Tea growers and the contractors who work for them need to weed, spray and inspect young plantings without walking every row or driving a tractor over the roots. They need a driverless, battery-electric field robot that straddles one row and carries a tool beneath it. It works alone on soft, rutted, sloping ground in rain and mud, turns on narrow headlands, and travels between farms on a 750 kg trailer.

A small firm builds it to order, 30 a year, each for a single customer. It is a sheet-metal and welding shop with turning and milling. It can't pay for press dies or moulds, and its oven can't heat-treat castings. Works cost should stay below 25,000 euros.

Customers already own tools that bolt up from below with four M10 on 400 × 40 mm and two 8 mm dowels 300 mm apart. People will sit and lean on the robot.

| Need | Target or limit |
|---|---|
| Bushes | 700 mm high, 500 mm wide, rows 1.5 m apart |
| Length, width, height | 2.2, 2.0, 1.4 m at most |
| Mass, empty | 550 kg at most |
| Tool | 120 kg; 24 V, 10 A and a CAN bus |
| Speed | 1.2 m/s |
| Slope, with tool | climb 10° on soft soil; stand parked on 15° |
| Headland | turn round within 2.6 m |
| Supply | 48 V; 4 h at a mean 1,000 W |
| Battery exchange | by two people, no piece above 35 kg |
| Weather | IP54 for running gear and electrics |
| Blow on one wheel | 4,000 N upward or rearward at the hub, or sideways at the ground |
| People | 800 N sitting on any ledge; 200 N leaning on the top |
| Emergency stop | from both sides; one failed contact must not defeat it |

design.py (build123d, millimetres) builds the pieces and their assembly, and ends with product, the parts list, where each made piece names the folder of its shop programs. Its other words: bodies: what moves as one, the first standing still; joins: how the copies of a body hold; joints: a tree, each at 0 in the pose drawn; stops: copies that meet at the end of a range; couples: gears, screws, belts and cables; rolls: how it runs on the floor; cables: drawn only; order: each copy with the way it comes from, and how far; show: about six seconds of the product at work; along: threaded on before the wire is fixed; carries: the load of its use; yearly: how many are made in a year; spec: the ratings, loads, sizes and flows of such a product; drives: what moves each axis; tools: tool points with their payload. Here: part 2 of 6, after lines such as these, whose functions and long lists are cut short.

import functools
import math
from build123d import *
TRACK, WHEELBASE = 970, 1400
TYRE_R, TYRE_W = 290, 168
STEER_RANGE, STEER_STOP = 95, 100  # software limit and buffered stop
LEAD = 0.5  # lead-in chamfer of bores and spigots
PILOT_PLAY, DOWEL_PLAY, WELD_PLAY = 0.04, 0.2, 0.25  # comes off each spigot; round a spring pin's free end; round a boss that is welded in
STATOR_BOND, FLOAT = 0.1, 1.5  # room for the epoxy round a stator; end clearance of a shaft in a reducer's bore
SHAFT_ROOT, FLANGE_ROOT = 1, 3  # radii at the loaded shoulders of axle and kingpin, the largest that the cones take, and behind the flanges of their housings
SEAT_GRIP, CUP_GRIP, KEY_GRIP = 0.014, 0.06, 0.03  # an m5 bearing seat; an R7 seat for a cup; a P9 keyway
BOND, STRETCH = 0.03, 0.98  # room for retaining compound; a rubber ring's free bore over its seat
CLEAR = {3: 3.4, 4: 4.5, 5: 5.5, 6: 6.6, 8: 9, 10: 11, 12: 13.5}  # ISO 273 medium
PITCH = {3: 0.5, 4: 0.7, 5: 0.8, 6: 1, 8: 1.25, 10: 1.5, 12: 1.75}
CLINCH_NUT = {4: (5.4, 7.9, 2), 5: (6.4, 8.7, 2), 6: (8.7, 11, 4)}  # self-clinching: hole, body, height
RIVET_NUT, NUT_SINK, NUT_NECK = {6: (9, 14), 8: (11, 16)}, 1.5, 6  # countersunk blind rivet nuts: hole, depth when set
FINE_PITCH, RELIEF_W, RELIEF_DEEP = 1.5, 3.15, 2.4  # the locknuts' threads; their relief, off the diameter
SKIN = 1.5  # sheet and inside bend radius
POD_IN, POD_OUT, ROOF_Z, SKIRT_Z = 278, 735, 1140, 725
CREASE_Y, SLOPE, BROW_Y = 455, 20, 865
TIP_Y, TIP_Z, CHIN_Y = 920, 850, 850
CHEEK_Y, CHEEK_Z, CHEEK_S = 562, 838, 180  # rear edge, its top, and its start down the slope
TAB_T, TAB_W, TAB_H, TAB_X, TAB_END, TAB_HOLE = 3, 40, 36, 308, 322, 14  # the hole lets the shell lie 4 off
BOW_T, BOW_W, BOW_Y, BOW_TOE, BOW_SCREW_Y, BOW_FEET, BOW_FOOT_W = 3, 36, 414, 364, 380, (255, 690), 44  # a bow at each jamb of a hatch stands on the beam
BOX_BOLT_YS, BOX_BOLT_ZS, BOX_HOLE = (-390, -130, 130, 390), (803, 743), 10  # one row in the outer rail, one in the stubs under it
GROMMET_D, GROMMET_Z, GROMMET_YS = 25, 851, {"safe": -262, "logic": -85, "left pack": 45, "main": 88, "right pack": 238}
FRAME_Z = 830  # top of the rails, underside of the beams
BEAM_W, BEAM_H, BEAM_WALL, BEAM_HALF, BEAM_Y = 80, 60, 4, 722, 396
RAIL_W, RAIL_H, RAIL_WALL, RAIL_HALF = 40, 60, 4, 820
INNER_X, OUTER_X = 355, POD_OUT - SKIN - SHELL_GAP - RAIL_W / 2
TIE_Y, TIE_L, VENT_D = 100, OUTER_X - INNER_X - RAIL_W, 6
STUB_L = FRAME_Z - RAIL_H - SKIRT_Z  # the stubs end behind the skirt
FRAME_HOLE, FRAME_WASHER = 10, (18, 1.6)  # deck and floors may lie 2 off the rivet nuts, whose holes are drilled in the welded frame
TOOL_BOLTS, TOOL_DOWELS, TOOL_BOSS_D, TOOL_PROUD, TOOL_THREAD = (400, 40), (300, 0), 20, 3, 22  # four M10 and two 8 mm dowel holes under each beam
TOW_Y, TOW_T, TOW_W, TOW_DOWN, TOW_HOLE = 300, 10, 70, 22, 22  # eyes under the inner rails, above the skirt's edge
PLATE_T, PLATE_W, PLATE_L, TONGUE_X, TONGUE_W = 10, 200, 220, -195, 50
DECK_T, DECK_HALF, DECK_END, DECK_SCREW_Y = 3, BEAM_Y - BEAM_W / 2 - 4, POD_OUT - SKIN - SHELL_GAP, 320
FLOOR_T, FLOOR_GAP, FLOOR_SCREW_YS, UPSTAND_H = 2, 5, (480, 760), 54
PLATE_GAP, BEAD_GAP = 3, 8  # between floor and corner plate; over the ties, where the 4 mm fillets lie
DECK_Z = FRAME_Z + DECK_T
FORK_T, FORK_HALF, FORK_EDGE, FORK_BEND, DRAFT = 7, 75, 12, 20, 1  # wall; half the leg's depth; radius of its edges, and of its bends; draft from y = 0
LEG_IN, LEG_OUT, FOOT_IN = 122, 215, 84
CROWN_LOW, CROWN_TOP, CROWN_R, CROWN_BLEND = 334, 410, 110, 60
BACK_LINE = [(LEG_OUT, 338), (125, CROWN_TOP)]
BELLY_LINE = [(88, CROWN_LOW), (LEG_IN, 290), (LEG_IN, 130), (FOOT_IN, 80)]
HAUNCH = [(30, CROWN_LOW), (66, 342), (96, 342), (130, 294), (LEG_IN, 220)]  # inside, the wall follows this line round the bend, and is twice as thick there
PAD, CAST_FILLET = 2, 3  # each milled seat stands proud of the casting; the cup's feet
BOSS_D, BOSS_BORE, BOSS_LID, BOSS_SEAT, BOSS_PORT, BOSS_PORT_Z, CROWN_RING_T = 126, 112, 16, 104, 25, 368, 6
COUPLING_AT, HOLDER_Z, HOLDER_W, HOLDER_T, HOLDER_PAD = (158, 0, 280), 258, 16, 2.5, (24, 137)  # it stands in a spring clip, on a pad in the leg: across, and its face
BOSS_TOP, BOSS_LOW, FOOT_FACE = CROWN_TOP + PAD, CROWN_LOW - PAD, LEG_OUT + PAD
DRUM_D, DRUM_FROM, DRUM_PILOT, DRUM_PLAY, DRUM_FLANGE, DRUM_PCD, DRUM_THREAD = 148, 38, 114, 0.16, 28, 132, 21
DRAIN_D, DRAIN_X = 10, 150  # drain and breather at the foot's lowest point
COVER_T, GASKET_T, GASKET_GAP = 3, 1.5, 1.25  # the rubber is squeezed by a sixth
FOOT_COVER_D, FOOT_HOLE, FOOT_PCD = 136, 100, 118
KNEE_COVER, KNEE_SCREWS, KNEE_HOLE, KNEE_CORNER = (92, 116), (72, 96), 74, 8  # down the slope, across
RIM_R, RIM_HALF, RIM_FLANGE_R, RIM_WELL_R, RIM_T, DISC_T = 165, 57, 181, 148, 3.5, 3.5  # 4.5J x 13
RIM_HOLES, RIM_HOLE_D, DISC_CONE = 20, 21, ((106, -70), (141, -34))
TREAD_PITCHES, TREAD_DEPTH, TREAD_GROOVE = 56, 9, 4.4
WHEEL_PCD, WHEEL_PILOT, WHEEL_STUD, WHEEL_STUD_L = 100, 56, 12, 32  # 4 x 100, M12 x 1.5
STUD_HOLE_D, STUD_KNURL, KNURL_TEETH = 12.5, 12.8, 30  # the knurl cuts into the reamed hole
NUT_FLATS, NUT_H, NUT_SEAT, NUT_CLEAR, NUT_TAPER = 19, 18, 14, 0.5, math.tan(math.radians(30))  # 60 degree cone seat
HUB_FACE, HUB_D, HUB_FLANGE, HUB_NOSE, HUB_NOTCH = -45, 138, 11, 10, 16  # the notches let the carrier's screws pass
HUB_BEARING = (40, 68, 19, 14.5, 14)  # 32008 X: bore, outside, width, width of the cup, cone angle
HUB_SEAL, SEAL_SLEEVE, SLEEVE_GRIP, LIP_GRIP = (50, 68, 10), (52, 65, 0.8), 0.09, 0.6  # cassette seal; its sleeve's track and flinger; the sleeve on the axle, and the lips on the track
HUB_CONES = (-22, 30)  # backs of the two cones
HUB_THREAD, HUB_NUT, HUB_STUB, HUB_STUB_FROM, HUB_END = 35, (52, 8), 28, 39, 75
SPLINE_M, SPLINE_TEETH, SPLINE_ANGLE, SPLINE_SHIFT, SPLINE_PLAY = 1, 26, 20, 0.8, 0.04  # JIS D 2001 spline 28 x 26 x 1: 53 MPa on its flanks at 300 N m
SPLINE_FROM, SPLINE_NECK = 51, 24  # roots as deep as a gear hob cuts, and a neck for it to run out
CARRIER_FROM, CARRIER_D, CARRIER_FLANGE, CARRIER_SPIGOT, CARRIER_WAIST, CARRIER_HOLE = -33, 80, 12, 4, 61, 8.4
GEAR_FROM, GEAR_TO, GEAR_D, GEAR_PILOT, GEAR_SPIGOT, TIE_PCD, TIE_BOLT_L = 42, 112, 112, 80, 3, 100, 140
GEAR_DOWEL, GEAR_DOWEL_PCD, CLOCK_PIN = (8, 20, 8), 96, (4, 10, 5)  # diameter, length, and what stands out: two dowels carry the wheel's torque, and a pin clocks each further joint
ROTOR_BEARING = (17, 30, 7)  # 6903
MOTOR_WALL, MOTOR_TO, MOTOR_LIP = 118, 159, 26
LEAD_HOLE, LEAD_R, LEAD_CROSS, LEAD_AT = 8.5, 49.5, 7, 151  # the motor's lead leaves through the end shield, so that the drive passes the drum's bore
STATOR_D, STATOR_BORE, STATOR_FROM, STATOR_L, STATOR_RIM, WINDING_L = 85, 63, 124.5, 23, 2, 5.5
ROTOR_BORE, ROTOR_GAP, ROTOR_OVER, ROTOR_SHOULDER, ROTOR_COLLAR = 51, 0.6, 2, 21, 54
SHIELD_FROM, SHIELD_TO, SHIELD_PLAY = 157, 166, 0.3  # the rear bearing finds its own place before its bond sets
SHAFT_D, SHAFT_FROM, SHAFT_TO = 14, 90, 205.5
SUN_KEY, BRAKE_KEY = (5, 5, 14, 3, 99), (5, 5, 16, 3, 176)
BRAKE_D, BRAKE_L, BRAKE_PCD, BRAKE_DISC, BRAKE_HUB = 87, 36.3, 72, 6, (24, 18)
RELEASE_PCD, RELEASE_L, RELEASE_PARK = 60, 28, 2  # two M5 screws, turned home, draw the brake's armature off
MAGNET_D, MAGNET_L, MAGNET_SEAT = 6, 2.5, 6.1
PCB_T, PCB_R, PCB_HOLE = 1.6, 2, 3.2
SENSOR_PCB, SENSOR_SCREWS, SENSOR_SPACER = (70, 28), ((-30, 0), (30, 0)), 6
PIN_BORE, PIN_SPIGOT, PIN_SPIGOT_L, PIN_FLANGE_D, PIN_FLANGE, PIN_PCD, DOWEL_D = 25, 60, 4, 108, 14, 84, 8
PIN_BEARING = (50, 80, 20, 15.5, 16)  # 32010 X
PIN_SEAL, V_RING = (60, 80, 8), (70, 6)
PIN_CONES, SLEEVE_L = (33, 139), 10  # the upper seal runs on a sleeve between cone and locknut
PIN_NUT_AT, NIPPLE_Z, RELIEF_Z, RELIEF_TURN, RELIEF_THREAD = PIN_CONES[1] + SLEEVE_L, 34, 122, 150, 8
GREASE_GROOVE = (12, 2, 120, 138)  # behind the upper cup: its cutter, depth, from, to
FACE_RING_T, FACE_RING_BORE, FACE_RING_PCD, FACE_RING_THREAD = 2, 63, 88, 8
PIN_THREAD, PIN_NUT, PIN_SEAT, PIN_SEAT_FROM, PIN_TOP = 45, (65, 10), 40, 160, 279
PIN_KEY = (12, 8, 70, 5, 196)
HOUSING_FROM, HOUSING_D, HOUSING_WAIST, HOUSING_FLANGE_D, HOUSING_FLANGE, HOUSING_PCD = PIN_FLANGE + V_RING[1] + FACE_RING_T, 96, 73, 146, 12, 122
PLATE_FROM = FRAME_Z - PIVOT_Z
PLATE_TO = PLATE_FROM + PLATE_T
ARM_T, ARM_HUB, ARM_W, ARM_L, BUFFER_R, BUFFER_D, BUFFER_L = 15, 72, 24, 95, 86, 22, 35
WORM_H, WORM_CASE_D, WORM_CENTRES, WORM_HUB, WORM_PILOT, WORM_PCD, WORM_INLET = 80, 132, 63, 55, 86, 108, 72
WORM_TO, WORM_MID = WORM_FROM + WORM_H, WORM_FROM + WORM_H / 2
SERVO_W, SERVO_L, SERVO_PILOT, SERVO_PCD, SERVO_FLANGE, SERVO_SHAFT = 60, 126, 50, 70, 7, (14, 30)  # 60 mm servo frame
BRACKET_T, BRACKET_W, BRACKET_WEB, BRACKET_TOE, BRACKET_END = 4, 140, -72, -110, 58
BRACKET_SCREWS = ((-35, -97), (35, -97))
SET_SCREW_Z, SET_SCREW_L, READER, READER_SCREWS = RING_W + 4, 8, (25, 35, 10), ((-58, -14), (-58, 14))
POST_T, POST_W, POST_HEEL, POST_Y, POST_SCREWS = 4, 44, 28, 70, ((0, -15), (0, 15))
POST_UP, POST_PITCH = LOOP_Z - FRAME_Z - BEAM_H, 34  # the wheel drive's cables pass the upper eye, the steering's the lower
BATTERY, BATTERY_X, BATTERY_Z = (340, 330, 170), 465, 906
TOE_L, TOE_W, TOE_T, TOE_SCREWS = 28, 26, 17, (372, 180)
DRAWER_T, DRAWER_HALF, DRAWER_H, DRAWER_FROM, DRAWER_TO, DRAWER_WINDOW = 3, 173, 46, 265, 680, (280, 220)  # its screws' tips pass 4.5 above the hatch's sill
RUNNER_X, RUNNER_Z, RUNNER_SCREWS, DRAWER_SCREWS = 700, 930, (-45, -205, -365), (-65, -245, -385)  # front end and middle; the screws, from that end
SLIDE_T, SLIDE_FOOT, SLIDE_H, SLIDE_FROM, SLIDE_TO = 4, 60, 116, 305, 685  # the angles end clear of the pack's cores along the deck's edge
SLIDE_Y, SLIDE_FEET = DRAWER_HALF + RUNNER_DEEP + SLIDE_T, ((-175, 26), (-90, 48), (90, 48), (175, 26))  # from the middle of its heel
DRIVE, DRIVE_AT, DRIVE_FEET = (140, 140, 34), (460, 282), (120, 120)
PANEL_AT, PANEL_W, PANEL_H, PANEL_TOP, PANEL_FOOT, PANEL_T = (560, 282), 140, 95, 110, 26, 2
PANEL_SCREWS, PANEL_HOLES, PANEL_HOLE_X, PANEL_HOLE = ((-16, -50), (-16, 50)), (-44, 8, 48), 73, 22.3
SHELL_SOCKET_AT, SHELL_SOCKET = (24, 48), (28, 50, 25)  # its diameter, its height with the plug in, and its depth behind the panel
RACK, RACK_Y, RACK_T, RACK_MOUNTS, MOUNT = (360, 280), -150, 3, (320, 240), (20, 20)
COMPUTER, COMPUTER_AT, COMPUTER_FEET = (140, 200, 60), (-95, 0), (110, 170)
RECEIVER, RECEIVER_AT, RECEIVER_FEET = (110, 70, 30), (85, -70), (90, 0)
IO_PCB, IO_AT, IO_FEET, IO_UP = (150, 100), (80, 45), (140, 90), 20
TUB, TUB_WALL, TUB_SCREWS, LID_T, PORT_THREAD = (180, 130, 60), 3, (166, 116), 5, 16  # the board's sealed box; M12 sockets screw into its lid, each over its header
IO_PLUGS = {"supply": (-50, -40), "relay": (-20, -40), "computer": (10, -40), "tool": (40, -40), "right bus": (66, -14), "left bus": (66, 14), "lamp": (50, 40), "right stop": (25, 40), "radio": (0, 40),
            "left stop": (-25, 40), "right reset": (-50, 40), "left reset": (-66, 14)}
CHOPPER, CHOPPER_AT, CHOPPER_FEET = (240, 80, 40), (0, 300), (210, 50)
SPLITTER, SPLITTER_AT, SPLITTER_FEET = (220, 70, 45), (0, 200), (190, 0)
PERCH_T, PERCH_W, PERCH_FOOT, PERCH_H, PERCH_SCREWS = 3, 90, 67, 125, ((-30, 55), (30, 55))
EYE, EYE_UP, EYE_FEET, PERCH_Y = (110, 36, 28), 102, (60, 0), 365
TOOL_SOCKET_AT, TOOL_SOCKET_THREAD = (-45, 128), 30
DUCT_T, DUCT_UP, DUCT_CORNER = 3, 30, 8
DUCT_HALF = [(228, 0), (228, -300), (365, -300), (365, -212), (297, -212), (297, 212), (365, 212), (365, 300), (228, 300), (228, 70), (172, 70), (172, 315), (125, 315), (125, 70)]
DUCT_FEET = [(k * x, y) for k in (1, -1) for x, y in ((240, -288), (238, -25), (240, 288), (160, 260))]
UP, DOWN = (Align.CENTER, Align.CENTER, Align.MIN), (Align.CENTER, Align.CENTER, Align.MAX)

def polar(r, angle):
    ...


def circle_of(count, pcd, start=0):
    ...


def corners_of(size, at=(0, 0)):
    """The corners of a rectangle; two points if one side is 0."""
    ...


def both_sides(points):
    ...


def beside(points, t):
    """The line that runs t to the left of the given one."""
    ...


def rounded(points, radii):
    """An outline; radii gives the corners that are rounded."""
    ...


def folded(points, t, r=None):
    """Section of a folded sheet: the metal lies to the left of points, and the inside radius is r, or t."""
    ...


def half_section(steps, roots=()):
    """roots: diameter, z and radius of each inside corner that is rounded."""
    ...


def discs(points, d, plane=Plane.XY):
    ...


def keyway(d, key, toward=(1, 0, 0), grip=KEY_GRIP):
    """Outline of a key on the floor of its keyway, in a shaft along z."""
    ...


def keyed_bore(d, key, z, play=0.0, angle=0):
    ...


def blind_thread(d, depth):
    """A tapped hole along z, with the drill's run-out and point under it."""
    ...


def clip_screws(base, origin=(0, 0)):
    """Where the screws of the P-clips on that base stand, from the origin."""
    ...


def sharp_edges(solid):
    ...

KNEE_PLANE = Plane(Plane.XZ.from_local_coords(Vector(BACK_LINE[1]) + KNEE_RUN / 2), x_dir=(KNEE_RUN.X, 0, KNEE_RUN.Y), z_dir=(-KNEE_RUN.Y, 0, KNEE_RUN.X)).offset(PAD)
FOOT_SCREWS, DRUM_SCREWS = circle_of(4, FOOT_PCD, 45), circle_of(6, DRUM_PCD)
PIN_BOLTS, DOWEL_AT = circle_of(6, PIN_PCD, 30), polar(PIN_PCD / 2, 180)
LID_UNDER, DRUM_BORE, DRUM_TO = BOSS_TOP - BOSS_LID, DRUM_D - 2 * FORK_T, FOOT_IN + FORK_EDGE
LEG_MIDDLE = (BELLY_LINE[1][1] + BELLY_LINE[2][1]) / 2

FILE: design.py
@functools.cache
def fork_body(inset=0):
    """Crown, leg and foot as one solid with rounded edges; set in by the wall, it is the room inside."""
    half, over, belly = FORK_HALF - inset, CROWN_R + FORK_BEND, HAUNCH + BELLY_LINE[2:] if inset else BELLY_LINE
    outline = [(FOOT_IN, -over), (LEG_OUT, -over), *BACK_LINE, (-over, CROWN_TOP), (-over, CROWN_LOW), *belly]
    with BuildPart() as body:
        with BuildSketch(Plane.XY.offset(LEG_MIDDLE)) as plan:
            Circle(CROWN_R - inset)
            Rectangle(2 * LEG_OUT, 2 * half, align=(Align.MIN, Align.CENTER))
            fillet(plan.vertices().filter_by_position(Axis.X, 1, CROWN_R), CROWN_BLEND + inset)
        extrude(amount=CROWN_TOP)
        with BuildSketch(Plane.YZ):
            Circle(half)
            Rectangle(2 * half, LEG_MIDDLE, align=(Align.CENTER, Align.MIN))
        extrude(amount=2 * LEG_OUT)
        with BuildSketch(Plane.XZ):
            add(rounded(outline, dict.fromkeys(BACK_LINE + belly, FORK_BEND)))
            if inset:
                offset(amount=-inset)
        extrude(amount=over, taper=DRAFT, mode=Mode.INTERSECT)
        fillet(sharp_edges(body.part).filter_by(lambda edge: edge.position_at(0.5).Y < -1), FORK_EDGE - inset)
        mirror(about=Plane.XZ)
    return body.part


def fork_outside(stock=0):
    """With the drum and the three seats; stock is what the mill takes off them."""
    along, across = (size / 2 for size in KNEE_COVER)
    with BuildPart() as fork:
        add(fork_body())
        extrude(discs([(0, 0)], DRUM_D, Plane.YZ.offset(DRUM_TO)), DRUM_FROM - stock - DRUM_TO)
        extrude(discs([(0, 0)], FOOT_COVER_D, Plane.YZ.offset(LEG_OUT - FORK_EDGE)), FORK_EDGE + PAD + stock)
        extrude(discs([(0, 0)], BOSS_D, Plane.XY.offset(BOSS_LOW)), BOSS_TOP + stock - BOSS_LOW)
        with BuildSketch(KNEE_PLANE.offset(-FORK_T)):
            add(rounded(both_sides([(along, -across), (along + PAD, 0), (along, across)]), dict.fromkeys(corners_of(KNEE_COVER), KNEE_CORNER)))  # wider at the parting
        extrude(amount=FORK_T + stock)
    return fork.part


def leg_room(stock=0, beyond=0):
    """The hollow of crown, leg and foot with its three openings, which run on by beyond. A cup ties the crown's top to its underside"""
    with BuildPart() as room:
        add(fork_body(FORK_T))
        flare = FORK_T + CAST_FILLET + PAD
        add(turned([(0, CROWN_LOW), (BOSS_D + 2 * flare, CROWN_LOW), (BOSS_D, CROWN_LOW + flare), (BOSS_D, CROWN_TOP - flare), (BOSS_D + 2 * flare, CROWN_TOP), (0, CROWN_TOP)]), mode=Mode.SUBTRACT)
        with Locations(Plane.YZ.shift_origin((0, 0, HOLDER_Z))):
            add(turned([(0, LEG_IN), (HOLDER_PAD[0] + 2 * FORK_EDGE, LEG_IN), HOLDER_PAD, (0, HOLDER_PAD[1])]), mode=Mode.SUBTRACT)
        ramp = (DRUM_TO - DRUM_FROM - DRUM_FLANGE) / (DRUM_BORE - DRUM_PILOT)
        with Locations(Plane.YZ):
            add(turned([(0, DRUM_FROM - beyond), (DRUM_PILOT - 2 * stock, DRUM_FROM - beyond), (DRUM_PILOT - 2 * stock, DRUM_FROM + DRUM_FLANGE - 2 * stock * ramp), (DRUM_BORE, DRUM_TO), (FOOT_HOLE, DRUM_TO + FORK_T),
                        (FOOT_HOLE, FOOT_FACE + beyond), (0, FOOT_FACE + beyond)]))
        extrude(discs([(0, 0)], KNEE_HOLE, KNEE_PLANE.offset(beyond)), -beyond - PAD - 2 * FORK_T)
    return room.part


def cup_room(stock=0, beyond=0):
    """The inside of the cup, with the seat of the bolts' ring and the kingpin's pilot"""
    roof, pilot = LID_UNDER + PAD, PIN_SPIGOT - 2 * stock
    return turned([(0, BOSS_LOW - beyond), (BOSS_BORE, BOSS_LOW - beyond), (BOSS_BORE, roof, PAD), (BOSS_SEAT, roof), (BOSS_SEAT, LID_UNDER - stock), (pilot, LID_UNDER - stock), (pilot, BOSS_TOP + beyond), (0, BOSS_TOP + beyond)])


def make_fork():
    """A356, heat-treated to T6: it yields at 165 MPa or more, and lasts at +-60. At the inner bend, 4000 N sideways at the ground give 115 MPa;
    a rut on one diagonal (2960 N up, 1780 N to either side) gives 65 MPa at most, and +-51."""
    with BuildPart() as fork:
        add(fork_outside())
        add([leg_room(), cup_room()], mode=Mode.SUBTRACT)
        for plane, d in ((Plane.XY.offset(BOSS_TOP), PIN_SPIGOT), (Plane((DRUM_FROM, 0, 0), z_dir=(-1, 0, 0)), DRUM_PILOT)):
            with Locations(plane):
                Cone(d / 2 - LEAD, d / 2 + LEAD, 2 * LEAD, align=DOWN, mode=Mode.SUBTRACT)
        for points, d in ((PIN_BOLTS, CLEAR[12]), ([DOWEL_AT], DOWEL_D + DOWEL_PLAY)):
            extrude(discs(points, d, Plane.XY.offset(BOSS_TOP)), -BOSS_LID, mode=Mode.SUBTRACT)
        with Locations(*[Plane.YZ.offset(DRUM_FROM).location * Pos(y, x) for x, y in DRUM_SCREWS]):
            add(blind_thread(8, DRUM_THREAD), mode=Mode.SUBTRACT)
        for points, plane in ((FOOT_SCREWS, Plane.YZ.offset(FOOT_FACE)), (corners_of(KNEE_SCREWS), KNEE_PLANE)):
            extrude(discs(points, 4, plane), -PAD - FORK_T - 1, mode=Mode.SUBTRACT)
        extrude(discs([(0, BOSS_PORT_Z)], BOSS_PORT, Plane.YZ), BOSS_D, mode=Mode.SUBTRACT)
        extrude(discs([(DRAIN_X, 0)], DRAIN_D), -FORK_HALF, mode=Mode.SUBTRACT)
        extrude(discs([(0, HOLDER_Z)], CLEAR[5], Plane.YZ), HOLDER_PAD[1], mode=Mode.SUBTRACT)
    return fork.part


def make_crown_ring():
    """One steel washer under all six bolts of the crown"""
    with BuildPart() as washer:
        add(ring(PIN_SPIGOT, PIN_FLANGE_D, 0, CROWN_RING_T))
        extrude(discs(PIN_BOLTS, CLEAR[12]), CROWN_RING_T, mode=Mode.SUBTRACT)
    return washer.part


def foot_plate(t, opening=0):
    with BuildPart() as plate:
        Cylinder(FOOT_COVER_D / 2, t, align=UP)
        extrude(discs(FOOT_SCREWS, CLEAR[4]), t, mode=Mode.SUBTRACT)
        if opening:
            Hole(opening / 2)
    return plate.part


def knee_plate(t, opening=0):
    with BuildPart() as plate:
        with BuildSketch():
            RectangleRounded(*KNEE_COVER, KNEE_CORNER)
            if opening:
                Circle(opening / 2, mode=Mode.SUBTRACT)
        extrude(amount=t)
        extrude(discs(corners_of(KNEE_SCREWS), CLEAR[4]), t, mode=Mode.SUBTRACT)
    return plate.part


def make_foot_cover():
    return foot_plate(COVER_T)


def make_foot_gasket():
    return foot_plate(GASKET_T, FOOT_HOLE)


def make_knee_cover():
    return knee_plate(COVER_T)


def make_knee_gasket():
    return knee_plate(GASKET_T, KNEE_HOLE)


# ================================================================ wheel: axis z, the disc faces the crop at -z
WHEEL_STUDS = circle_of(4, WHEEL_PCD, 45)
TREAD_PITCH = 2 * math.pi * TYRE_R / TREAD_PITCHES
# Cells of one pitch of the all-terrain tread: across in mm, round in eighths of a pitch; without its sipes
TREAD_MIDDLE = [(-9, -3), (-2, -2), (2, -6), (9, -5), (24, -1), (9, 3), (2, 2), (-2, 6), (-9, 5), (-24, 1)]
TREAD_SIDE = [(24, -1), (33, 0), (37, -3), (45, -3), (53, 1), (45, 5), (37, 5), (33, 8), (24, 7), (9, 3)]
TREAD_SHOULDER = [(53, 1), (66, 2), (95, 2.5), (95, 9.5), (66, 10), (53, 9), (45, 5)]


def make_tyre():
    base, wall, half = TYRE_R - TREAD_DEPTH, 7, TYRE_W / 2
    shoulder, bead = (TYRE_R - 32, half - 5), (RIM_FLANGE_R + 2, RIM_HALF + 2)
    under = [shoulder, (base, half - 27)]  # floor of the grooves
    inside = [(r - wall, w - wall / 2) for r, w in under]
    band = [(base - 3, half - 29), (shoulder[0] + 3, half - 12), (shoulder[0] + 3, half - 2), (TYRE_R - 7, half - 7), (TYRE_R, half - 27)]
    cells = [TREAD_MIDDLE] + [[(k * w, k * s) for w, s in cell] for cell in (TREAD_SIDE, TREAD_SHOULDER) for k in (1, -1)]
    with BuildPart() as blocks:
        for cell in cells:
            middle = sum(s for _, s in cell) / len(cell)
            edge = [((s - middle) * TREAD_PITCH / 8, w) for w, s in cell]
            with BuildSketch(Plane.YZ.rotated((0, 0, 90 + middle * 45 / TREAD_PITCHES)).offset(shoulder[0] - wall)):
                Polygon(*beside(edge[-1:] + edge + edge[:1], -TREAD_GROOVE / 2)[-2:0:-1], align=None)
            extrude(amount=6 * wall)
        with BuildSketch(Plane.XZ):
            Polygon(*band, *[(r, -w) for r, w in band[::-1]], align=None)
        revolve(axis=Axis.Z, mode=Mode.INTERSECT)
    with BuildPart() as tyre:
        with BuildSketch(Plane.XZ):
            with BuildLine():
                Polyline((base, 0), *under[::-1])
                ThreePointArc(shoulder, ((shoulder[0] + bead[0]) / 2 + wall, half), bead)
                Polyline(bead, (RIM_FLANGE_R, RIM_HALF), (RIM_R + 4, RIM_HALF), (STRETCH * RIM_R, RIM_HALF - 6), (STRETCH * RIM_R, RIM_HALF - 2 * wall), (bead[0], bead[1] - wall))
                ThreePointArc((bead[0], bead[1] - wall), ((shoulder[0] + bead[0]) / 2 + wall, half - wall), inside[0])
                Polyline(*inside, (base - wall, 0), (base, 0))
            make_face()
            mirror(about=Plane.XZ)
        revolve(axis=Axis.Z)
        with PolarLocations(0, TREAD_PITCHES):
            add(blocks.part)
    return tyre.part


def make_rim():
    lip = [(RIM_R, RIM_HALF - 22), (RIM_R, RIM_HALF), (RIM_FLANGE_R, RIM_HALF), (RIM_FLANGE_R + 1, RIM_HALF + 9)]
    barrel = [(r, -z) for r, z in lip[::-1]] + [(RIM_WELL_R, -26), (RIM_WELL_R, 8)] + lip
    seat = RIM_WELL_R - RIM_T - DISC_T + 0.5
    disc = [(seat, -6), (seat, DISC_CONE[1][1] + 2), DISC_CONE[0], (84, DISC_CONE[0][1] + 4), (68, HUB_FACE), (WHEEL_PILOT / 2 + 0.05, HUB_FACE)]
    (r0, z0), (r1, z1) = DISC_CONE
    with BuildPart() as rim:
        with BuildSketch(Plane.XZ):
            add(folded(disc, DISC_T))
        revolve(axis=Axis.Z)
        with PolarLocations(0, RIM_HOLES):
            with Locations(Plane(((r0 + r1) / 2, 0, (z0 + z1) / 2), z_dir=(z1 - z0, 0, r0 - r1))):
                Cylinder(RIM_HOLE_D / 2, 4 * DISC_T, mode=Mode.SUBTRACT)
        with Locations(*[(x, y, HUB_FACE) for x, y in WHEEL_STUDS]):
            Cone(NUT_SEAT / 2 + DISC_T * NUT_TAPER, NUT_SEAT / 2, DISC_T, align=DOWN, mode=Mode.SUBTRACT)
        with BuildSketch(Plane.XZ):
            add(folded(barrel, RIM_T))
        revolve(axis=Axis.Z)
        with Locations(Plane((RIM_WELL_R + 7, 0, -31), z_dir=(-1, 0, -2))):
            Cylinder(4, 30, align=UP)  # valve
    return rim.part


def tube(w, h, wall, length):
    with BuildPart() as bar:
        with BuildSketch(Plane.YZ):
            RectangleRounded(w, h, 2 * wall)
            RectangleRounded(w - 2 * wall, h - 2 * wall, wall, mode=Mode.SUBTRACT)
        extrude(amount=length / 2, both=True)
    return bar.part


def nut_hole(d):
    """The countersunk hole of a blind rivet nut."""
    hole, depth = RIVET_NUT[d]
    return turned([(0, -depth), (hole, -depth), (hole, -NUT_SINK), (hole + 2 * NUT_SINK, 0), (0, 0)])


BEAM_NUTS = [Pos(x, y, BEAM_H / 2) for x, y in (*[(x, PERCH_Y + y - BEAM_Y) for x, y in PERCH_SCREWS], *[(x + k * TRACK / 2, y) for k in (-1, 1) for x, y in POST_SCREWS],
                                                *[(k * x, BOW_SCREW_Y - BEAM_Y) for k in (-1, 1) for x in BOW_FEET])]
RAIL_NUTS = [Pos(end * y, 0, RAIL_H / 2) for y in (DECK_SCREW_Y, *FLOOR_SCREW_YS) for end in (-1, 1)]
BOX_NUTS = [Pos(y, -RAIL_W / 2, BOX_BOLT_ZS[0] - FRAME_Z + RAIL_H / 2) * Rot(90, 0, 0) for y in BOX_BOLT_YS]
STUB_NUT = Pos(BOX_BOLT_ZS[1] - SKIRT_Z - STUB_L / 2, -RAIL_W / 2) * Rot(90, 0, 0)


def make_bridge_beam():
    with BuildPart() as beam:
        add(tube(BEAM_W, BEAM_H, BEAM_WALL, 2 * BEAM_HALF))
        with Locations(*BEAM_NUTS):
            add(nut_hole(6), mode=Mode.SUBTRACT)
        extrude(discs(corners_of(TOOL_BOLTS), TOOL_BOSS_D + WELD_PLAY), BEAM_H, both=True, mode=Mode.SUBTRACT)
        extrude(discs(corners_of(TOOL_DOWELS), DOWEL_D), -BEAM_H, mode=Mode.SUBTRACT)
    return beam.part


TOOL_BOSS_L = BEAM_H + 2 * TOOL_PROUD


def make_tool_boss():
    """Welded through both walls of a beam: 4.5 kN on each when the rated tool is braked hard"""
    with BuildPart() as boss:
        Cylinder(TOOL_BOSS_D / 2, TOOL_BOSS_L, align=UP)
        add(blind_thread(10, TOOL_THREAD), mode=Mode.SUBTRACT)
    return boss.part


def make_tow_eye():
    """For a shackle, to tow the robot or lash it down"""
    foot = [(k * TOW_DOWN, -2 * TOW_DOWN) for k in (-1, 1)]
    with BuildPart() as eye:
        extrude(rounded([*foot, (TOW_W / 2, 0), (-TOW_W / 2, 0)], dict.fromkeys(foot, TOW_DOWN)), TOW_T / 2, both=True)
        extrude(discs([(0, -TOW_DOWN)], TOW_HOLE), TOW_T, both=True, mode=Mode.SUBTRACT)
    return eye.part


def make_inner_rail():
    with BuildPart() as rail:
        add(tube(RAIL_W, RAIL_H, RAIL_WALL, 2 * RAIL_HALF))
        with Locations(*RAIL_NUTS):
            add(nut_hole(6), mode=Mode.SUBTRACT)
    return rail.part


def make_outer_rail():
    with BuildPart() as rail:
        add(make_inner_rail())
        with Locations(*BOX_NUTS):
            add(nut_hole(8), mode=Mode.SUBTRACT)
    return rail.part


def make_box_stub():
    """Hangs under the outer rail, open below, and takes a bolt of the side box's lower row."""
    with BuildPart() as stub:
        add(tube(RAIL_W, RAIL_H, RAIL_WALL, STUB_L))
        with Locations(STUB_NUT):
            add(nut_hole(8), mode=Mode.SUBTRACT)
    return stub.part


def make_corner_tie():
    with BuildPart() as tie:
        add(tube(RAIL_W, RAIL_H, RAIL_WALL, TIE_L))
        extrude(discs([(0, 0)], VENT_D), -RAIL_H, mode=Mode.SUBTRACT)  # vent and drain
    return tie.part


HOUSING_SCREWS = circle_of(6, HOUSING_PCD)
BUFFER_TURN = STEER_STOP + math.degrees(math.asin((ARM_W + BUFFER_D) / 2 / BUFFER_R))
BUFFERS = [polar(BUFFER_R, 90 + k * BUFFER_TURN) for k in (-1, 1)]
TAB_SCREW = (TAB_X - TRACK / 2, 0)


def plate_outline(at=(0, 0), gap=0):
    with BuildSketch() as outline:
        with Locations(at):
            RectangleRounded(PLATE_W + 2 * gap, PLATE_L + 2 * gap, PLATE_T + gap)
            with Locations((TONGUE_X / 2, 0)):
                RectangleRounded(2 * gap - TONGUE_X, TONGUE_W + 2 * gap, PLATE_T / 2 + gap)
    return outline.sketch


def make_corner_plate():
    with BuildPart() as plate:
        extrude(plate_outline(), PLATE_T)
        for points, d in (([(0, 0)], HOUSING_D + 0.4), (HOUSING_SCREWS, CLEAR[10]), (BUFFERS, 10), (BRACKET_SCREWS, 8), ([TAB_SCREW], TAB_HOLE)):
            extrude(discs(points, d), PLATE_T, mode=Mode.SUBTRACT)
    return plate.part


# ================================================================ wheel drive
HUB_BACK, HUB_JOURNAL = HUB_FACE + HUB_FLANGE, HUB_BEARING[0] + SEAT_GRIP
SPLINE_PITCH, SPLINE_TIP = SPLINE_M * SPLINE_TEETH, HUB_STUB - 0.2 * SPLINE_M
HUB_RELIEF = (HUB_THREAD - RELIEF_DEEP, HUB_CONES[1] - RELIEF_W, HUB_CONES[1])  # diameter, from, to
HUB_NECK = [(HUB_THREAD, HUB_STUB_FROM - 1), (SPLINE_NECK, HUB_STUB_FROM + 2), (SPLINE_NECK, SPLINE_FROM - 3), (SPLINE_TIP, SPLINE_FROM)]
HUB_STEPS = [(0, HUB_FACE - HUB_NOSE), (WHEEL_PILOT, HUB_FACE - HUB_NOSE, 1), (WHEEL_PILOT, HUB_FACE), (HUB_D, HUB_FACE, 1), (HUB_D, HUB_BACK, 1), (HUB_SEAL[0], HUB_BACK), (HUB_SEAL[0], HUB_CONES[0], 1),
             (HUB_JOURNAL, HUB_CONES[0]), (HUB_JOURNAL, HUB_RELIEF[1], LEAD), (HUB_RELIEF[0], HUB_RELIEF[1]), (HUB_RELIEF[0], HUB_RELIEF[2]), (HUB_THREAD, HUB_RELIEF[2]),
             *HUB_NECK, (SPLINE_TIP, HUB_END, 1), (0, HUB_END)]
HUB_ROOTS = [(HUB_SEAL[0], HUB_BACK, SHAFT_ROOT), (HUB_JOURNAL, HUB_CONES[0], SHAFT_ROOT)]
HUB_CUPS = (HUB_CONES[0] + HUB_BEARING[2], HUB_CONES[1] - HUB_BEARING[2])
HUB_CUP_SEAT, TIE_BOLTS = HUB_BEARING[1] - CUP_GRIP, circle_of(6, TIE_PCD, 30)
CARRIER_BACK = DRUM_FROM - CARRIER_FLANGE

CARRIER_STEPS = [(HUB_CUP_SEAT, CARRIER_FROM, LEAD), (CARRIER_D, CARRIER_FROM, 1), (CARRIER_D, CARRIER_BACK), (DRUM_D, CARRIER_BACK, 1), (DRUM_D, DRUM_FROM, LEAD), (DRUM_PILOT - DRUM_PLAY, DRUM_FROM),
                 (DRUM_PILOT - DRUM_PLAY, GEAR_FROM, LEAD), (GEAR_PILOT, GEAR_FROM, LEAD), (GEAR_PILOT, DRUM_FROM), (HUB_CUP_SEAT, DRUM_FROM, LEAD), (HUB_CUP_SEAT, HUB_CUPS[1]), (CARRIER_WAIST, HUB_CUPS[1]),
                 (CARRIER_WAIST, HUB_CUPS[0]), (HUB_CUP_SEAT, HUB_CUPS[0])]
CARRIER_ROOTS = [(CARRIER_D, CARRIER_BACK, FLANGE_ROOT)]
FRONT_BEARING = MOTOR_WALL - ROTOR_BEARING[2]
REAR_LIP = SHIELD_FROM + ROTOR_BEARING[2] + SHIELD_PLAY
STATOR_SEAT, RING_SEAT, WINDING_ROOM = STATOR_D + STATOR_BOND, ROTOR_BEARING[1] + BOND, STATOR_D - 2 * STATOR_RIM + 1
MOTOR_STEPS = [(MOTOR_LIP, GEAR_TO - GEAR_SPIGOT), (GEAR_PILOT - PILOT_PLAY, GEAR_TO - GEAR_SPIGOT, LEAD), (GEAR_PILOT - PILOT_PLAY, GEAR_TO), (GEAR_D, GEAR_TO, LEAD), (GEAR_D, MOTOR_TO, LEAD), (STATOR_SEAT, MOTOR_TO, LEAD),
               (STATOR_SEAT, STATOR_FROM), (WINDING_ROOM, STATOR_FROM), (WINDING_ROOM, MOTOR_WALL), (RING_SEAT, MOTOR_WALL, LEAD), (RING_SEAT, FRONT_BEARING), (MOTOR_LIP, FRONT_BEARING)]
SHIELD_STEPS = [(RING_SEAT, SHIELD_FROM, LEAD), (STATOR_SEAT - PILOT_PLAY, SHIELD_FROM, LEAD), (STATOR_SEAT - PILOT_PLAY, MOTOR_TO), (GEAR_D, MOTOR_TO, LEAD), (GEAR_D, SHIELD_TO, LEAD), (MOTOR_LIP, SHIELD_TO), (MOTOR_LIP, REAR_LIP), (RING_SEAT, REAR_LIP)]
ROTOR_FROM, ROTOR_TO, ROTOR_SEAT = STATOR_FROM - ROTOR_OVER, STATOR_FROM + STATOR_L + ROTOR_OVER, ROTOR_BEARING[0] + 0.01
SHAFT_STEPS = [(0, SHAFT_FROM), (SHAFT_D - PILOT_PLAY / 2, SHAFT_FROM, LEAD), (SHAFT_D - PILOT_PLAY / 2, FRONT_BEARING - 1), (ROTOR_SEAT, FRONT_BEARING - 1, LEAD), (ROTOR_SEAT, MOTOR_WALL), (ROTOR_SHOULDER, MOTOR_WALL),
               (ROTOR_SHOULDER, ROTOR_FROM - 2.5), (ROTOR_COLLAR, ROTOR_FROM - 2.5), (ROTOR_COLLAR, ROTOR_FROM), (ROTOR_BORE - BOND, ROTOR_FROM), (ROTOR_BORE - BOND, ROTOR_TO, LEAD), (ROTOR_SHOULDER, ROTOR_TO),
               (ROTOR_SHOULDER, SHIELD_FROM), (ROTOR_SEAT, SHIELD_FROM), (ROTOR_SEAT, REAR_LIP + 1, LEAD), (SHAFT_D - PILOT_PLAY / 2, REAR_LIP + 1), (SHAFT_D - PILOT_PLAY / 2, SHAFT_TO, LEAD),
               (MAGNET_SEAT, SHAFT_TO), (MAGNET_SEAT, SHAFT_TO - MAGNET_L), (0, SHAFT_TO - MAGNET_L)]
BRAKE_SCREWS, RELEASE_SCREWS = circle_of(3, BRAKE_PCD), circle_of(2, RELEASE_PCD, 30)
GEAR_DOWELS, CLOCK_AT = circle_of(3, GEAR_DOWEL_PCD)[:2], (TIE_PCD / 2, 0)


def spline_outline(tip, root, play=0):
    """Involute teeth between two diameters, each thicker by play."""
    angle = math.radians(SPLINE_ANGLE)

    def flank(d):
        lean = math.acos(SPLINE_PITCH * math.cos(angle) / d)
        return math.degrees((SPLINE_M * (math.pi / 2 + 2 * SPLINE_SHIFT * math.tan(angle)) + play) / SPLINE_PITCH + math.tan(angle) - angle - math.tan(lean) + lean)

    with BuildSketch() as outline:
        with BuildLine():
            for k in range(SPLINE_TEETH):
                turn = 360 * k / SPLINE_TEETH
                rise, fall = ([polar(d / 2, turn + way * flank(d)) for d in (root, (root + tip) / 2, tip)] for way in (-1, 1))
                ThreePointArc(*rise)
                RadiusArc(rise[2], fall[2], -tip / 2)
                ThreePointArc(*fall)
                RadiusArc(fall[0], polar(root / 2, turn + 360 / SPLINE_TEETH - flank(root)), -root / 2)
        make_face()
    return outline.sketch


def make_hub_axle():
    with BuildPart() as hub:
        revolve(half_section(HUB_STEPS, HUB_ROOTS), Axis.Z)
        for points, d in ((WHEEL_STUDS, STUD_HOLE_D), (DRUM_SCREWS, HUB_NOTCH)):
            extrude(discs(points, d, Plane.XY.offset(HUB_FACE)), HUB_FLANGE, mode=Mode.SUBTRACT)
        with BuildSketch(Plane.XY.offset(HUB_END)):
            Circle(HUB_THREAD / 2)
            add(spline_outline(HUB_STUB, SPLINE_PITCH + 2 * SPLINE_M * (SPLINE_SHIFT - 1.25)), mode=Mode.SUBTRACT)
        extrude(amount=HUB_NECK[2][1] - HUB_END, mode=Mode.SUBTRACT)
    return hub.part


def clock_hole(z, way):
    """For the pin that clocks a joint of the stack; it ends in the drill's point."""
    d, floor = CLOCK_PIN[0], z + way * (CLOCK_PIN[2] + 1)
    return Pos(CLOCK_AT) * turned([(0, z), (d, z), (d, floor), (0, floor + way * 0.3 * d)])


def make_hub_carrier():
    with BuildPart() as carrier:
        revolve(half_section(CARRIER_STEPS, CARRIER_ROOTS), Axis.Z)
        extrude(discs(DRUM_SCREWS, CARRIER_HOLE, Plane.XY.offset(CARRIER_BACK)), CARRIER_FLANGE, mode=Mode.SUBTRACT)
        for points, d in ((TIE_BOLTS, 6), (GEAR_DOWELS, GEAR_DOWEL[0])):
            extrude(discs(points, d, Plane.XY.offset(CARRIER_BACK)), GEAR_FROM - CARRIER_BACK, mode=Mode.SUBTRACT)
    return carrier.part


def make_motor_housing():
    with BuildPart() as housing:
        revolve(half_section(MOTOR_STEPS), Axis.Z)
        extrude(discs(TIE_BOLTS, CLEAR[6], Plane.XY.offset(GEAR_TO)), MOTOR_TO - GEAR_TO, mode=Mode.SUBTRACT)
        extrude(discs([(-LEAD_R, 0)], LEAD_HOLE, Plane.XY.offset(GEAR_TO)), MOTOR_TO - GEAR_TO, mode=Mode.SUBTRACT)
        extrude(discs([(0, LEAD_AT)], LEAD_CROSS, Plane.YZ), -GEAR_D, mode=Mode.SUBTRACT)  # the phase and thermistor wires turn here, and are potted in
        add([clock_hole(GEAR_TO, 1), clock_hole(MOTOR_TO, -1)], mode=Mode.SUBTRACT)
    return housing.part


def make_end_shield():
    """Carries the rotor's rear bearing; the brake's disc rubs on its back."""
    with BuildPart() as shield:
        revolve(half_section(SHIELD_STEPS), Axis.Z)
        extrude(discs(TIE_BOLTS, CLEAR[6], Plane.XY.offset(SHIELD_TO)), MOTOR_TO - SHIELD_TO, mode=Mode.SUBTRACT)
        for point, d in (((-LEAD_R, 0), LEAD_HOLE), (CLOCK_AT, CLOCK_PIN[0] + DOWEL_PLAY / 2)):
            extrude(discs([point], d, Plane.XY.offset(SHIELD_TO)), MOTOR_TO - SHIELD_TO, mode=Mode.SUBTRACT)
        extrude(discs(BRAKE_SCREWS, 4, Plane.XY.offset(SHIELD_TO)), SHIELD_FROM - SHIELD_TO, mode=Mode.SUBTRACT)
    return shield.part


def make_rotor_shaft():
    """Austenitic, so that it doesn't short the field of the encoder's magnet in its end."""
    with BuildPart() as shaft:
        revolve(half_section(SHAFT_STEPS), Axis.Z)
        for key in (SUN_KEY, BRAKE_KEY):
            extrude(keyway(SHAFT_D, key), key[1], mode=Mode.SUBTRACT)
    return shaft.part


def circuit_board(size, screws):
    with BuildPart() as board:
        with BuildSketch():
            RectangleRounded(*size, PCB_R)
        extrude(amount=PCB_T)
        extrude(discs(screws, PCB_HOLE), PCB_T, mode=Mode.SUBTRACT)
    return board.part


def make_encoder_board():
    return circuit_board(SENSOR_PCB, SENSOR_SCREWS)


# ================================================================ steering
PIN_STUB, PIN_RELIEF = PIN_SEAT - PILOT_PLAY, (PIN_THREAD - RELIEF_DEEP, PIN_NUT_AT - RELIEF_W, PIN_NUT_AT)
PIN_JOURNAL, PIN_WAIST_FROM, PIN_WAIST_TO = PIN_BEARING[0] + SEAT_GRIP, PIN_CONES[0] + PIN_BEARING[2], PIN_CONES[1] - PIN_BEARING[2]
PIN_WAIST = [(PIN_JOURNAL, PIN_WAIST_FROM), (PIN_BEARING[0] - 1, PIN_WAIST_FROM + 2), (PIN_BEARING[0] - 1, PIN_WAIST_TO - 2), (PIN_JOURNAL, PIN_WAIST_TO)]  # the lower cone slides over it
PIN_STEPS = [(PIN_BORE, -PIN_SPIGOT_L, 1), (PIN_SPIGOT - PILOT_PLAY, -PIN_SPIGOT_L, LEAD), (PIN_SPIGOT - PILOT_PLAY, 0), (PIN_FLANGE_D, 0, LEAD), (PIN_FLANGE_D, PIN_FLANGE, 1), (PIN_SEAL[0], PIN_FLANGE), (PIN_SEAL[0], PIN_CONES[0], 1),
             (PIN_JOURNAL, PIN_CONES[0]), *PIN_WAIST, (PIN_JOURNAL, PIN_RELIEF[1], 1), (PIN_RELIEF[0], PIN_RELIEF[1]), (PIN_RELIEF[0], PIN_RELIEF[2]), (PIN_THREAD, PIN_RELIEF[2]), (PIN_THREAD, PIN_SEAT_FROM, 1),
             (PIN_STUB, PIN_SEAT_FROM), (PIN_STUB, PIN_TOP, 1), (PIN_BORE, PIN_TOP, 1)]
PIN_ROOTS = [(PIN_SEAL[0], PIN_FLANGE, SHAFT_ROOT), (PIN_JOURNAL, PIN_CONES[0], SHAFT_ROOT)]
PIN_CUPS = (PIN_CONES[0] + PIN_BEARING[2], PIN_CONES[1] - PIN_BEARING[2])
HOUSING_TO, PIN_CUP_SEAT = PIN_NUT_AT - 1, PIN_BEARING[1] - CUP_GRIP
HOUSING_STEPS = [(PIN_CUP_SEAT, HOUSING_FROM, LEAD), (HOUSING_D, HOUSING_FROM, 1), (HOUSING_D, PLATE_FROM - HOUSING_FLANGE), (HOUSING_FLANGE_D, PLATE_FROM - HOUSING_FLANGE, 1), (HOUSING_FLANGE_D, PLATE_FROM, LEAD),
                 (HOUSING_D, PLATE_FROM), (HOUSING_D, HOUSING_TO, 1), (PIN_CUP_SEAT, HOUSING_TO, LEAD), (PIN_CUP_SEAT, PIN_CUPS[1]), (HOUSING_WAIST, PIN_CUPS[1]), (HOUSING_WAIST, PIN_CUPS[0]), (PIN_CUP_SEAT, PIN_CUPS[0])]
HOUSING_ROOTS = [(HOUSING_D, PLATE_FROM - HOUSING_FLANGE, FLANGE_ROOT)]
SLEEVE_STEPS = [(PIN_BEARING[0], 0, LEAD), (PIN_SEAL[0], 0, LEAD), (PIN_SEAL[0], SLEEVE_L, 1), (PIN_BEARING[0], SLEEVE_L, LEAD)]
FACE_RING_SCREWS, GROOVE_AT = circle_of(4, FACE_RING_PCD, 45), polar((PIN_BEARING[1] - GREASE_GROOVE[0]) / 2 + GREASE_GROOVE[1], RELIEF_TURN)
RELIEF_PORT = Plane((*polar(HOUSING_FLANGE_D / 2, RELIEF_TURN), RELIEF_Z), z_dir=polar(-1, RELIEF_TURN))
WORM_SCREWS, SERVO_SCREWS = circle_of(4, WORM_PCD, 45), circle_of(4, SERVO_PCD, 45)
SERVO_PLANE = Plane.YZ.offset(WORM_INLET).shift_origin((WORM_INLET, WORM_CENTRES, WORM_MID))


def make_kingpin():
    with BuildPart() as pin:
        revolve(half_section(PIN_STEPS, PIN_ROOTS), Axis.Z)
        extrude(discs(PIN_BOLTS, 12), PIN_FLANGE, mode=Mode.SUBTRACT)
        extrude(discs([DOWEL_AT], DOWEL_D), PIN_FLANGE, mode=Mode.SUBTRACT)
        extrude(keyway(PIN_SEAT, PIN_KEY, (0, 1, 0)), PIN_KEY[1], mode=Mode.SUBTRACT)
    return pin.part


def make_kingpin_housing():
    """Grease goes in under the lower bearing and rises through both; from over the upper one, a groove behind its cup leads it and the air to the relief valve."""
    cutter, _, low, high = GREASE_GROOVE
    with BuildPart() as housing:
        revolve(half_section(HOUSING_STEPS, HOUSING_ROOTS), Axis.Z)
        extrude(discs(HOUSING_SCREWS, 10, Plane.XY.offset(PLATE_FROM)), -HOUSING_FLANGE, mode=Mode.SUBTRACT)
        extrude(discs([(0, NIPPLE_Z)], 6, Plane.YZ), -HOUSING_D, mode=Mode.SUBTRACT)
        extrude(discs([GROOVE_AT], cutter, Plane.XY.offset(low)), high - low, mode=Mode.SUBTRACT)
        for d, depth in ((6, RELIEF_THREAD), (6 - PITCH[6], (HOUSING_FLANGE_D - PIN_CUP_SEAT) / 2)):
            extrude(discs([(0, 0)], d, RELIEF_PORT), depth, mode=Mode.SUBTRACT)
        with Locations(*[(x, y, HOUSING_FROM) for x, y in FACE_RING_SCREWS]):
            add(blind_thread(3, FACE_RING_THREAD), mode=Mode.SUBTRACT)
    return housing.part


def make_seal_cover():
    """Cold-rolled stainless: the V-ring's lip runs on it, greased, and it keeps the lower seal in against the grease gun."""
    with BuildPart() as cover:
        add(ring(FACE_RING_BORE, HOUSING_D + 2, 0, FACE_RING_T))
        extrude(discs(FACE_RING_SCREWS, CLEAR[3]), FACE_RING_T, mode=Mode.SUBTRACT)
    return cover.part


def make_seal_sleeve():
    with BuildPart() as sleeve:
        revolve(half_section(SLEEVE_STEPS), Axis.Z)
    return sleeve.part


def make_stop_arm():
    with BuildPart() as arm:
        with BuildSketch():
            Circle(ARM_HUB / 2)
            with Locations((0, ARM_L / 2)):
                RectangleRounded(ARM_W, ARM_L, ARM_W / 6)
        extrude(amount=ARM_T)
        extrude(keyed_bore(PIN_SEAT, PIN_KEY, 0, 0.3, 90), ARM_T, mode=Mode.SUBTRACT)
    return arm.part


def make_torque_bracket():
    """Holds the worm reducer against turning, and carries the angle reader."""
    top = Plane.XY.offset(WORM_TO)
    with BuildPart() as bracket:
        with BuildSketch(Plane.YZ):
            add(folded([(BRACKET_TOE, PLATE_TO), (BRACKET_WEB, PLATE_TO), (BRACKET_WEB, WORM_TO), (BRACKET_END, WORM_TO)], BRACKET_T))
        extrude(amount=BRACKET_W / 2, both=True)
        for points, d in (([(0, 0)], WORM_PILOT + 0.4), (WORM_SCREWS, CLEAR[8]), (READER_SCREWS, 3)):
            extrude(discs(points, d, top), BRACKET_T, mode=Mode.SUBTRACT)
        extrude(discs(BRACKET_SCREWS, CLEAR[8], Plane.XY.offset(PLATE_TO)), BRACKET_T, mode=Mode.SUBTRACT)
    return bracket.part


# ================================================================ what carries the electrics
DECK_SCREWS = [p for x in (INNER_X, OUTER_X) for p in corners_of((2 * x, 2 * DECK_SCREW_Y))]
SLIDE_X = (SLIDE_FROM + SLIDE_TO) / 2
SLIDE_SCREWS = both_sides([(SLIDE_X + x, k * (SLIDE_Y - y)) for k in (-1, 1) for x, y in SLIDE_FEET])
PANEL_FIXINGS = both_sides([(PANEL_AT[0] + x, PANEL_AT[1] + y) for x, y in PANEL_SCREWS])
DRIVE_SCREWS = both_sides([p for end in (-1, 1) for p in corners_of(DRIVE_FEET, (DRIVE_AT[0], end * DRIVE_AT[1]))])
MOUNTS = corners_of(RACK_MOUNTS, (0, RACK_Y))
DECK_UNIT_SCREWS = DRIVE_SCREWS + corners_of(SPLITTER_FEET, SPLITTER_AT) + corners_of(CHOPPER_FEET, CHOPPER_AT) + MOUNTS + DUCT_FEET
RACK_UNIT_SCREWS = corners_of(COMPUTER_FEET, COMPUTER_AT) + corners_of(RECEIVER_FEET, RECEIVER_AT) + corners_of(IO_FEET, IO_AT)
PERCH_PLANE = Plane((0, 0, 0), x_dir=(-1, 0, 0), z_dir=(0, *polar(1, -SLOPE)))


def make_deck():
    """Tunnel liner and battery floors in one plate, which also takes the drives' heat."""
    with BuildPart() as deck:
        with BuildSketch():
            RectangleRounded(2 * DECK_END, 2 * DECK_HALF, 4 * DECK_T)
        extrude(amount=DECK_T)
        for points, d in ((DECK_SCREWS, FRAME_HOLE), (SLIDE_SCREWS, CLEAR[6]), (PANEL_FIXINGS, CLINCH_NUT[6][0]), (clip_screws("deck"), CLINCH_NUT[5][0]), (DECK_UNIT_SCREWS, CLEAR[5]),
                          ([TOOL_SOCKET_AT], TOOL_SOCKET_THREAD + 0.3)):
            extrude(discs(points, d), DECK_T, mode=Mode.SUBTRACT)
    return deck.part


FLOOR_SCREWS = [(x, y) for x in (INNER_X, OUTER_X) for y in FLOOR_SCREW_YS]


def make_pod_floor():
    """Shuts a steering unit off from its wheel; an apron closes the nose, and the gap round it drains"""
    inner, outer = POD_IN + SKIN + FLOOR_GAP, DECK_END
    start, end, upstand = BEAM_Y + BEAM_W / 2, CHIN_Y - SKIN - FLOOR_GAP - FLOOR_T, CHEEK_Y + 2 * FLOOR_T
    with BuildPart() as floor:
        with BuildSketch(Plane.YZ.offset(inner)):
            add(folded([(start, 0), (end, 0), (end, SKIRT_Z - FRAME_Z)], FLOOR_T))
        extrude(amount=outer - inner)
        with Locations((inner, start, 0)):
            Box(3 * FLOOR_T, upstand + FLOOR_T - start, FLOOR_T, align=Align.MIN, mode=Mode.SUBTRACT)  # bend relief
        with BuildSketch(Plane.XZ.offset(-start)):
            add(folded([(inner, UPSTAND_H), (inner, 0), (inner + 3 * FLOOR_T, 0)], FLOOR_T))
        extrude(amount=upstand - start, dir=(0, 1, 0))
        extrude(plate_outline((TRACK / 2, WHEELBASE / 2), PLATE_GAP), FLOOR_T, mode=Mode.SUBTRACT)
        with BuildSketch(Plane((TRACK / 2, WHEELBASE / 2, 0))):
            RectangleRounded(PLATE_W + 2 * BEAD_GAP, PLATE_L + 2 * BEAD_GAP, PLATE_T)
            Rectangle(2 * PLATE_W, 2 * TIE_Y - RAIL_W, mode=Mode.SUBTRACT)
            Rectangle(TRACK / 2, TONGUE_W + 2 * PLATE_GAP, align=(Align.MAX, Align.CENTER))
        extrude(amount=FLOOR_T, mode=Mode.SUBTRACT)
        extrude(discs(FLOOR_SCREWS, FRAME_HOLE), FLOOR_T, mode=Mode.SUBTRACT)
    return floor.part


def make_mirrored_pod_floor():
    with BuildPart() as floor:
        add(make_pod_floor())
        mirror(about=Plane.XZ, mode=Mode.REPLACE)
    return floor.part


def make_battery_slide():
    """An angle that holds a runner above the hatch's sill. Origin in the middle of its heel."""
    with BuildPart() as slide:
        with BuildSketch(Plane.YZ):
            add(folded([(0, SLIDE_H), (0, 0), (SLIDE_FOOT, 0)], SLIDE_T))
        extrude(amount=(SLIDE_TO - SLIDE_FROM) / 2, both=True)
        extrude(discs(SLIDE_FEET, CLINCH_NUT[6][0]), SLIDE_T, mode=Mode.SUBTRACT)
        extrude(discs([(RUNNER_X + x - SLIDE_X, RUNNER_Z - DECK_Z) for x in RUNNER_SCREWS], CLINCH_NUT[5][0], Plane.XZ), -SLIDE_T, mode=Mode.SUBTRACT)
    return slide.part


def make_battery_drawer():
    """The pack is screwed into it by its four toes, and is lifted off only when the runners stand locked at their stops. Origin under the pack's middle."""
    low, top = -DRAWER_T, DRAWER_H - DRAWER_T
    with BuildPart() as drawer:
        with BuildSketch(Plane.YZ.offset(DRAWER_FROM - BATTERY_X)):
            add(folded([(-DRAWER_HALF, top), (-DRAWER_HALF, low), (DRAWER_HALF, low), (DRAWER_HALF, top)], DRAWER_T))
        extrude(amount=DRAWER_TO - DRAWER_FROM)
        with BuildSketch():
            RectangleRounded(*DRAWER_WINDOW, TOE_L)
        extrude(amount=low, mode=Mode.SUBTRACT)
        extrude(discs(corners_of(TOE_SCREWS), CLINCH_NUT[6][0]), low, mode=Mode.SUBTRACT)
        extrude(discs([(RUNNER_X + x - BATTERY_X, RUNNER_Z - BATTERY_Z) for x in DRAWER_SCREWS], CLEAR[5], Plane.XZ), DRAWER_HALF, both=True, mode=Mode.SUBTRACT)
    return drawer.part


def make_cable_tray():
    """Carries the cables that run along the robot over those that cross it, and covers the packs' cores."""
    with BuildPart() as tray:
        with BuildSketch() as plan:
            Polygon(*DUCT_HALF, *[(-x, y) for x, y in DUCT_HALF[::-1]], align=None)
            fillet(plan.vertices(), DUCT_CORNER)
        extrude(amount=-DUCT_T)
        for points, d in ((DUCT_FEET, CLEAR[5]), (clip_screws("duct"), CLINCH_NUT[5][0])):
            extrude(discs(points, d), -DUCT_T, mode=Mode.SUBTRACT)
    return tray.part


def make_cable_post():
    """Grips the three cables of a fork, so that their twist doesn't reach the plugs, and the three of its steering."""
    with BuildPart() as post:
        with BuildSketch(Plane.YZ):
            add(folded([(-POST_HEEL, 0), (POST_Y, 0), (POST_Y, POST_UP + POST_W / 2)], POST_T))
        extrude(amount=POST_W / 2, both=True)
        extrude(discs(POST_SCREWS, CLEAR[6]), POST_T, mode=Mode.SUBTRACT)
        extrude(discs([(0, POST_UP), (0, POST_UP - POST_PITCH)], GROMMET_D, Plane.XZ), -POST_Y, mode=Mode.SUBTRACT)
    return post.part


def make_service_panel():
    """Under each hatch: isolator, charge socket, reset button and the socket of the stop button's lead, in 22 mm holes."""
    with BuildPart() as panel:
        with BuildSketch(Plane.XZ):
            add(folded([(-PANEL_FOOT, 0), (0, 0), (0, PANEL_H - PANEL_T), (PANEL_TOP, PANEL_H - PANEL_T)], PANEL_T))
        extrude(amount=PANEL_W / 2, both=True)
        extrude(discs(PANEL_SCREWS, CLEAR[6]), PANEL_T, mode=Mode.SUBTRACT)
        extrude(discs([SHELL_SOCKET_AT, *[(PANEL_HOLE_X, y) for y in PANEL_HOLES]], PANEL_HOLE, Plane.XY.offset(PANEL_H)), -PANEL_T, mode=Mode.SUBTRACT)
        extrude(discs(clip_screws("panel", PANEL_AT)[:1], CLINCH_NUT[5][0], Plane.XY.offset(PANEL_H)), -PANEL_T, mode=Mode.SUBTRACT)
    return panel.part


def make_computer_tray():
    with BuildPart() as tray:
        with BuildSketch():
            RectangleRounded(*RACK, 4 * RACK_T)
        extrude(amount=-RACK_T)
        extrude(discs(corners_of(RACK_MOUNTS) + RACK_UNIT_SCREWS, CLEAR[5]), -RACK_T, mode=Mode.SUBTRACT)
        extrude(discs(clip_screws("rack", (0, RACK_Y)), CLINCH_NUT[5][0]), -RACK_T, mode=Mode.SUBTRACT)
    return tray.part


def make_sensor_bracket():
    """Holds the camera behind the front window, and the radio behind the rear one."""
    with BuildPart() as bracket:
        with BuildSketch(Plane.YZ):
            add(folded([polar(PERCH_H, 90 - SLOPE), (0, 0), (PERCH_FOOT, 0)], PERCH_T))
        extrude(amount=PERCH_W / 2, both=True)
        extrude(discs(PERCH_SCREWS, CLEAR[6]), PERCH_T, mode=Mode.SUBTRACT)
        extrude(discs(corners_of(EYE_FEET, (0, EYE_UP)), CLEAR[5], PERCH_PLANE), PERCH_T, mode=Mode.SUBTRACT)
    return bracket.part


def make_interface_board():
    return circuit_board(IO_PCB, corners_of(IO_FEET))


def tub_plate(t):
    with BuildPart() as plate:
        with BuildSketch():
            RectangleRounded(TUB[0], TUB[1], 2 * TUB_WALL)
        extrude(amount=t)
        extrude(discs(corners_of(TUB_SCREWS), CLEAR[4]), t, mode=Mode.SUBTRACT)
    return plate.part


def tub_room(z):
    """The inside of the control box, between the posts of its lid's screws."""
    with BuildSketch(Plane.XY.offset(z)) as room:
        Rectangle(TUB[0] - 4 * TUB_WALL, TUB[1] - 4 * TUB_WALL)
        with Locations(*corners_of(TUB_SCREWS)):
            Circle(2 * TUB_WALL, mode=Mode.SUBTRACT)
    return room.sketch


def make_control_box_lid():
    with BuildPart() as lid:
        add(tub_plate(LID_T))
        extrude(discs(IO_PLUGS.values(), PORT_THREAD), LID_T, mode=Mode.SUBTRACT)
    return lid.part


def make_control_box_gasket():
    with BuildPart() as gasket:
        add(tub_plate(GASKET_T))
        extrude(tub_room(0), GASKET_T, mode=Mode.SUBTRACT)
    return gasket.part


# ================================================================ bought: fasteners and machine parts
CAP_HEAD = {3: (5.5, 2.5), 4: (7, 3), 5: (8.5, 4), 6: (10, 5), 8: (13, 6), 10: (16, 8), 12: (18, 10)}  # ISO 4762: head, key
BUTTON_HEAD = {3: (5.7, 1.65, 2), 4: (7.6, 2.2, 2.5), 5: (9.5, 2.75, 3), 6: (10.5, 3.3, 4), 8: (14, 4.4, 5)}  # ISO 7380: head, height, key


def hexagon(across, z):
    with BuildSketch(Plane.XY.offset(z)) as flats:
        RegularPolygon(across / 2, 6, major_radius=False)
    return flats.sketch


def turned(steps):
    with BuildPart() as piece:
        revolve(half_section(steps), Axis.Z)
    return piece.part


def ring(bore, d, low, high):
    return turned([(bore, low), (d, low), (d, high), (bore, high)])


def make_pin(d, length, lead):
    return turned([(0, 0), (d, 0, lead), (d, length, lead), (0, length)])


def make_cap_screw(d, length):
    head, key = CAP_HEAD[d]
    with BuildPart() as screw:
        revolve(half_section([(0, -length), (d, -length, LEAD), (d, 0), (head, 0), (head, d, d / 10), (0, d)]), Axis.Z)
        extrude(hexagon(key, d), -d / 2, mode=Mode.SUBTRACT)
    return screw.part


def make_button_screw(d, length):
    head, high, key = BUTTON_HEAD[d]
    with BuildPart() as screw:
        revolve(half_section([(0, -length), (d, -length, LEAD), (d, 0), (head, 0), (head, 0.15 * high), (0.85 * head, 0.55 * high), (1.3 * key, high), (0, high)]), Axis.Z)
        extrude(hexagon(key, high), -0.6 * high, mode=Mode.SUBTRACT)
    return screw.part


def make_set_screw():
    return turned([(0, -SET_SCREW_L), (4, -SET_SCREW_L, LEAD), (4, 0), (0, 0)])


def make_flange_bolt(d, length, across, flange):
    with BuildPart() as bolt:
        add(turned([(0, -length), (d, -length, LEAD), (d, 0), (flange, 0), (flange, d / 5), (0, d / 5)]))
        extrude(hexagon(across, 0), 1.1 * d)
    return bolt.part
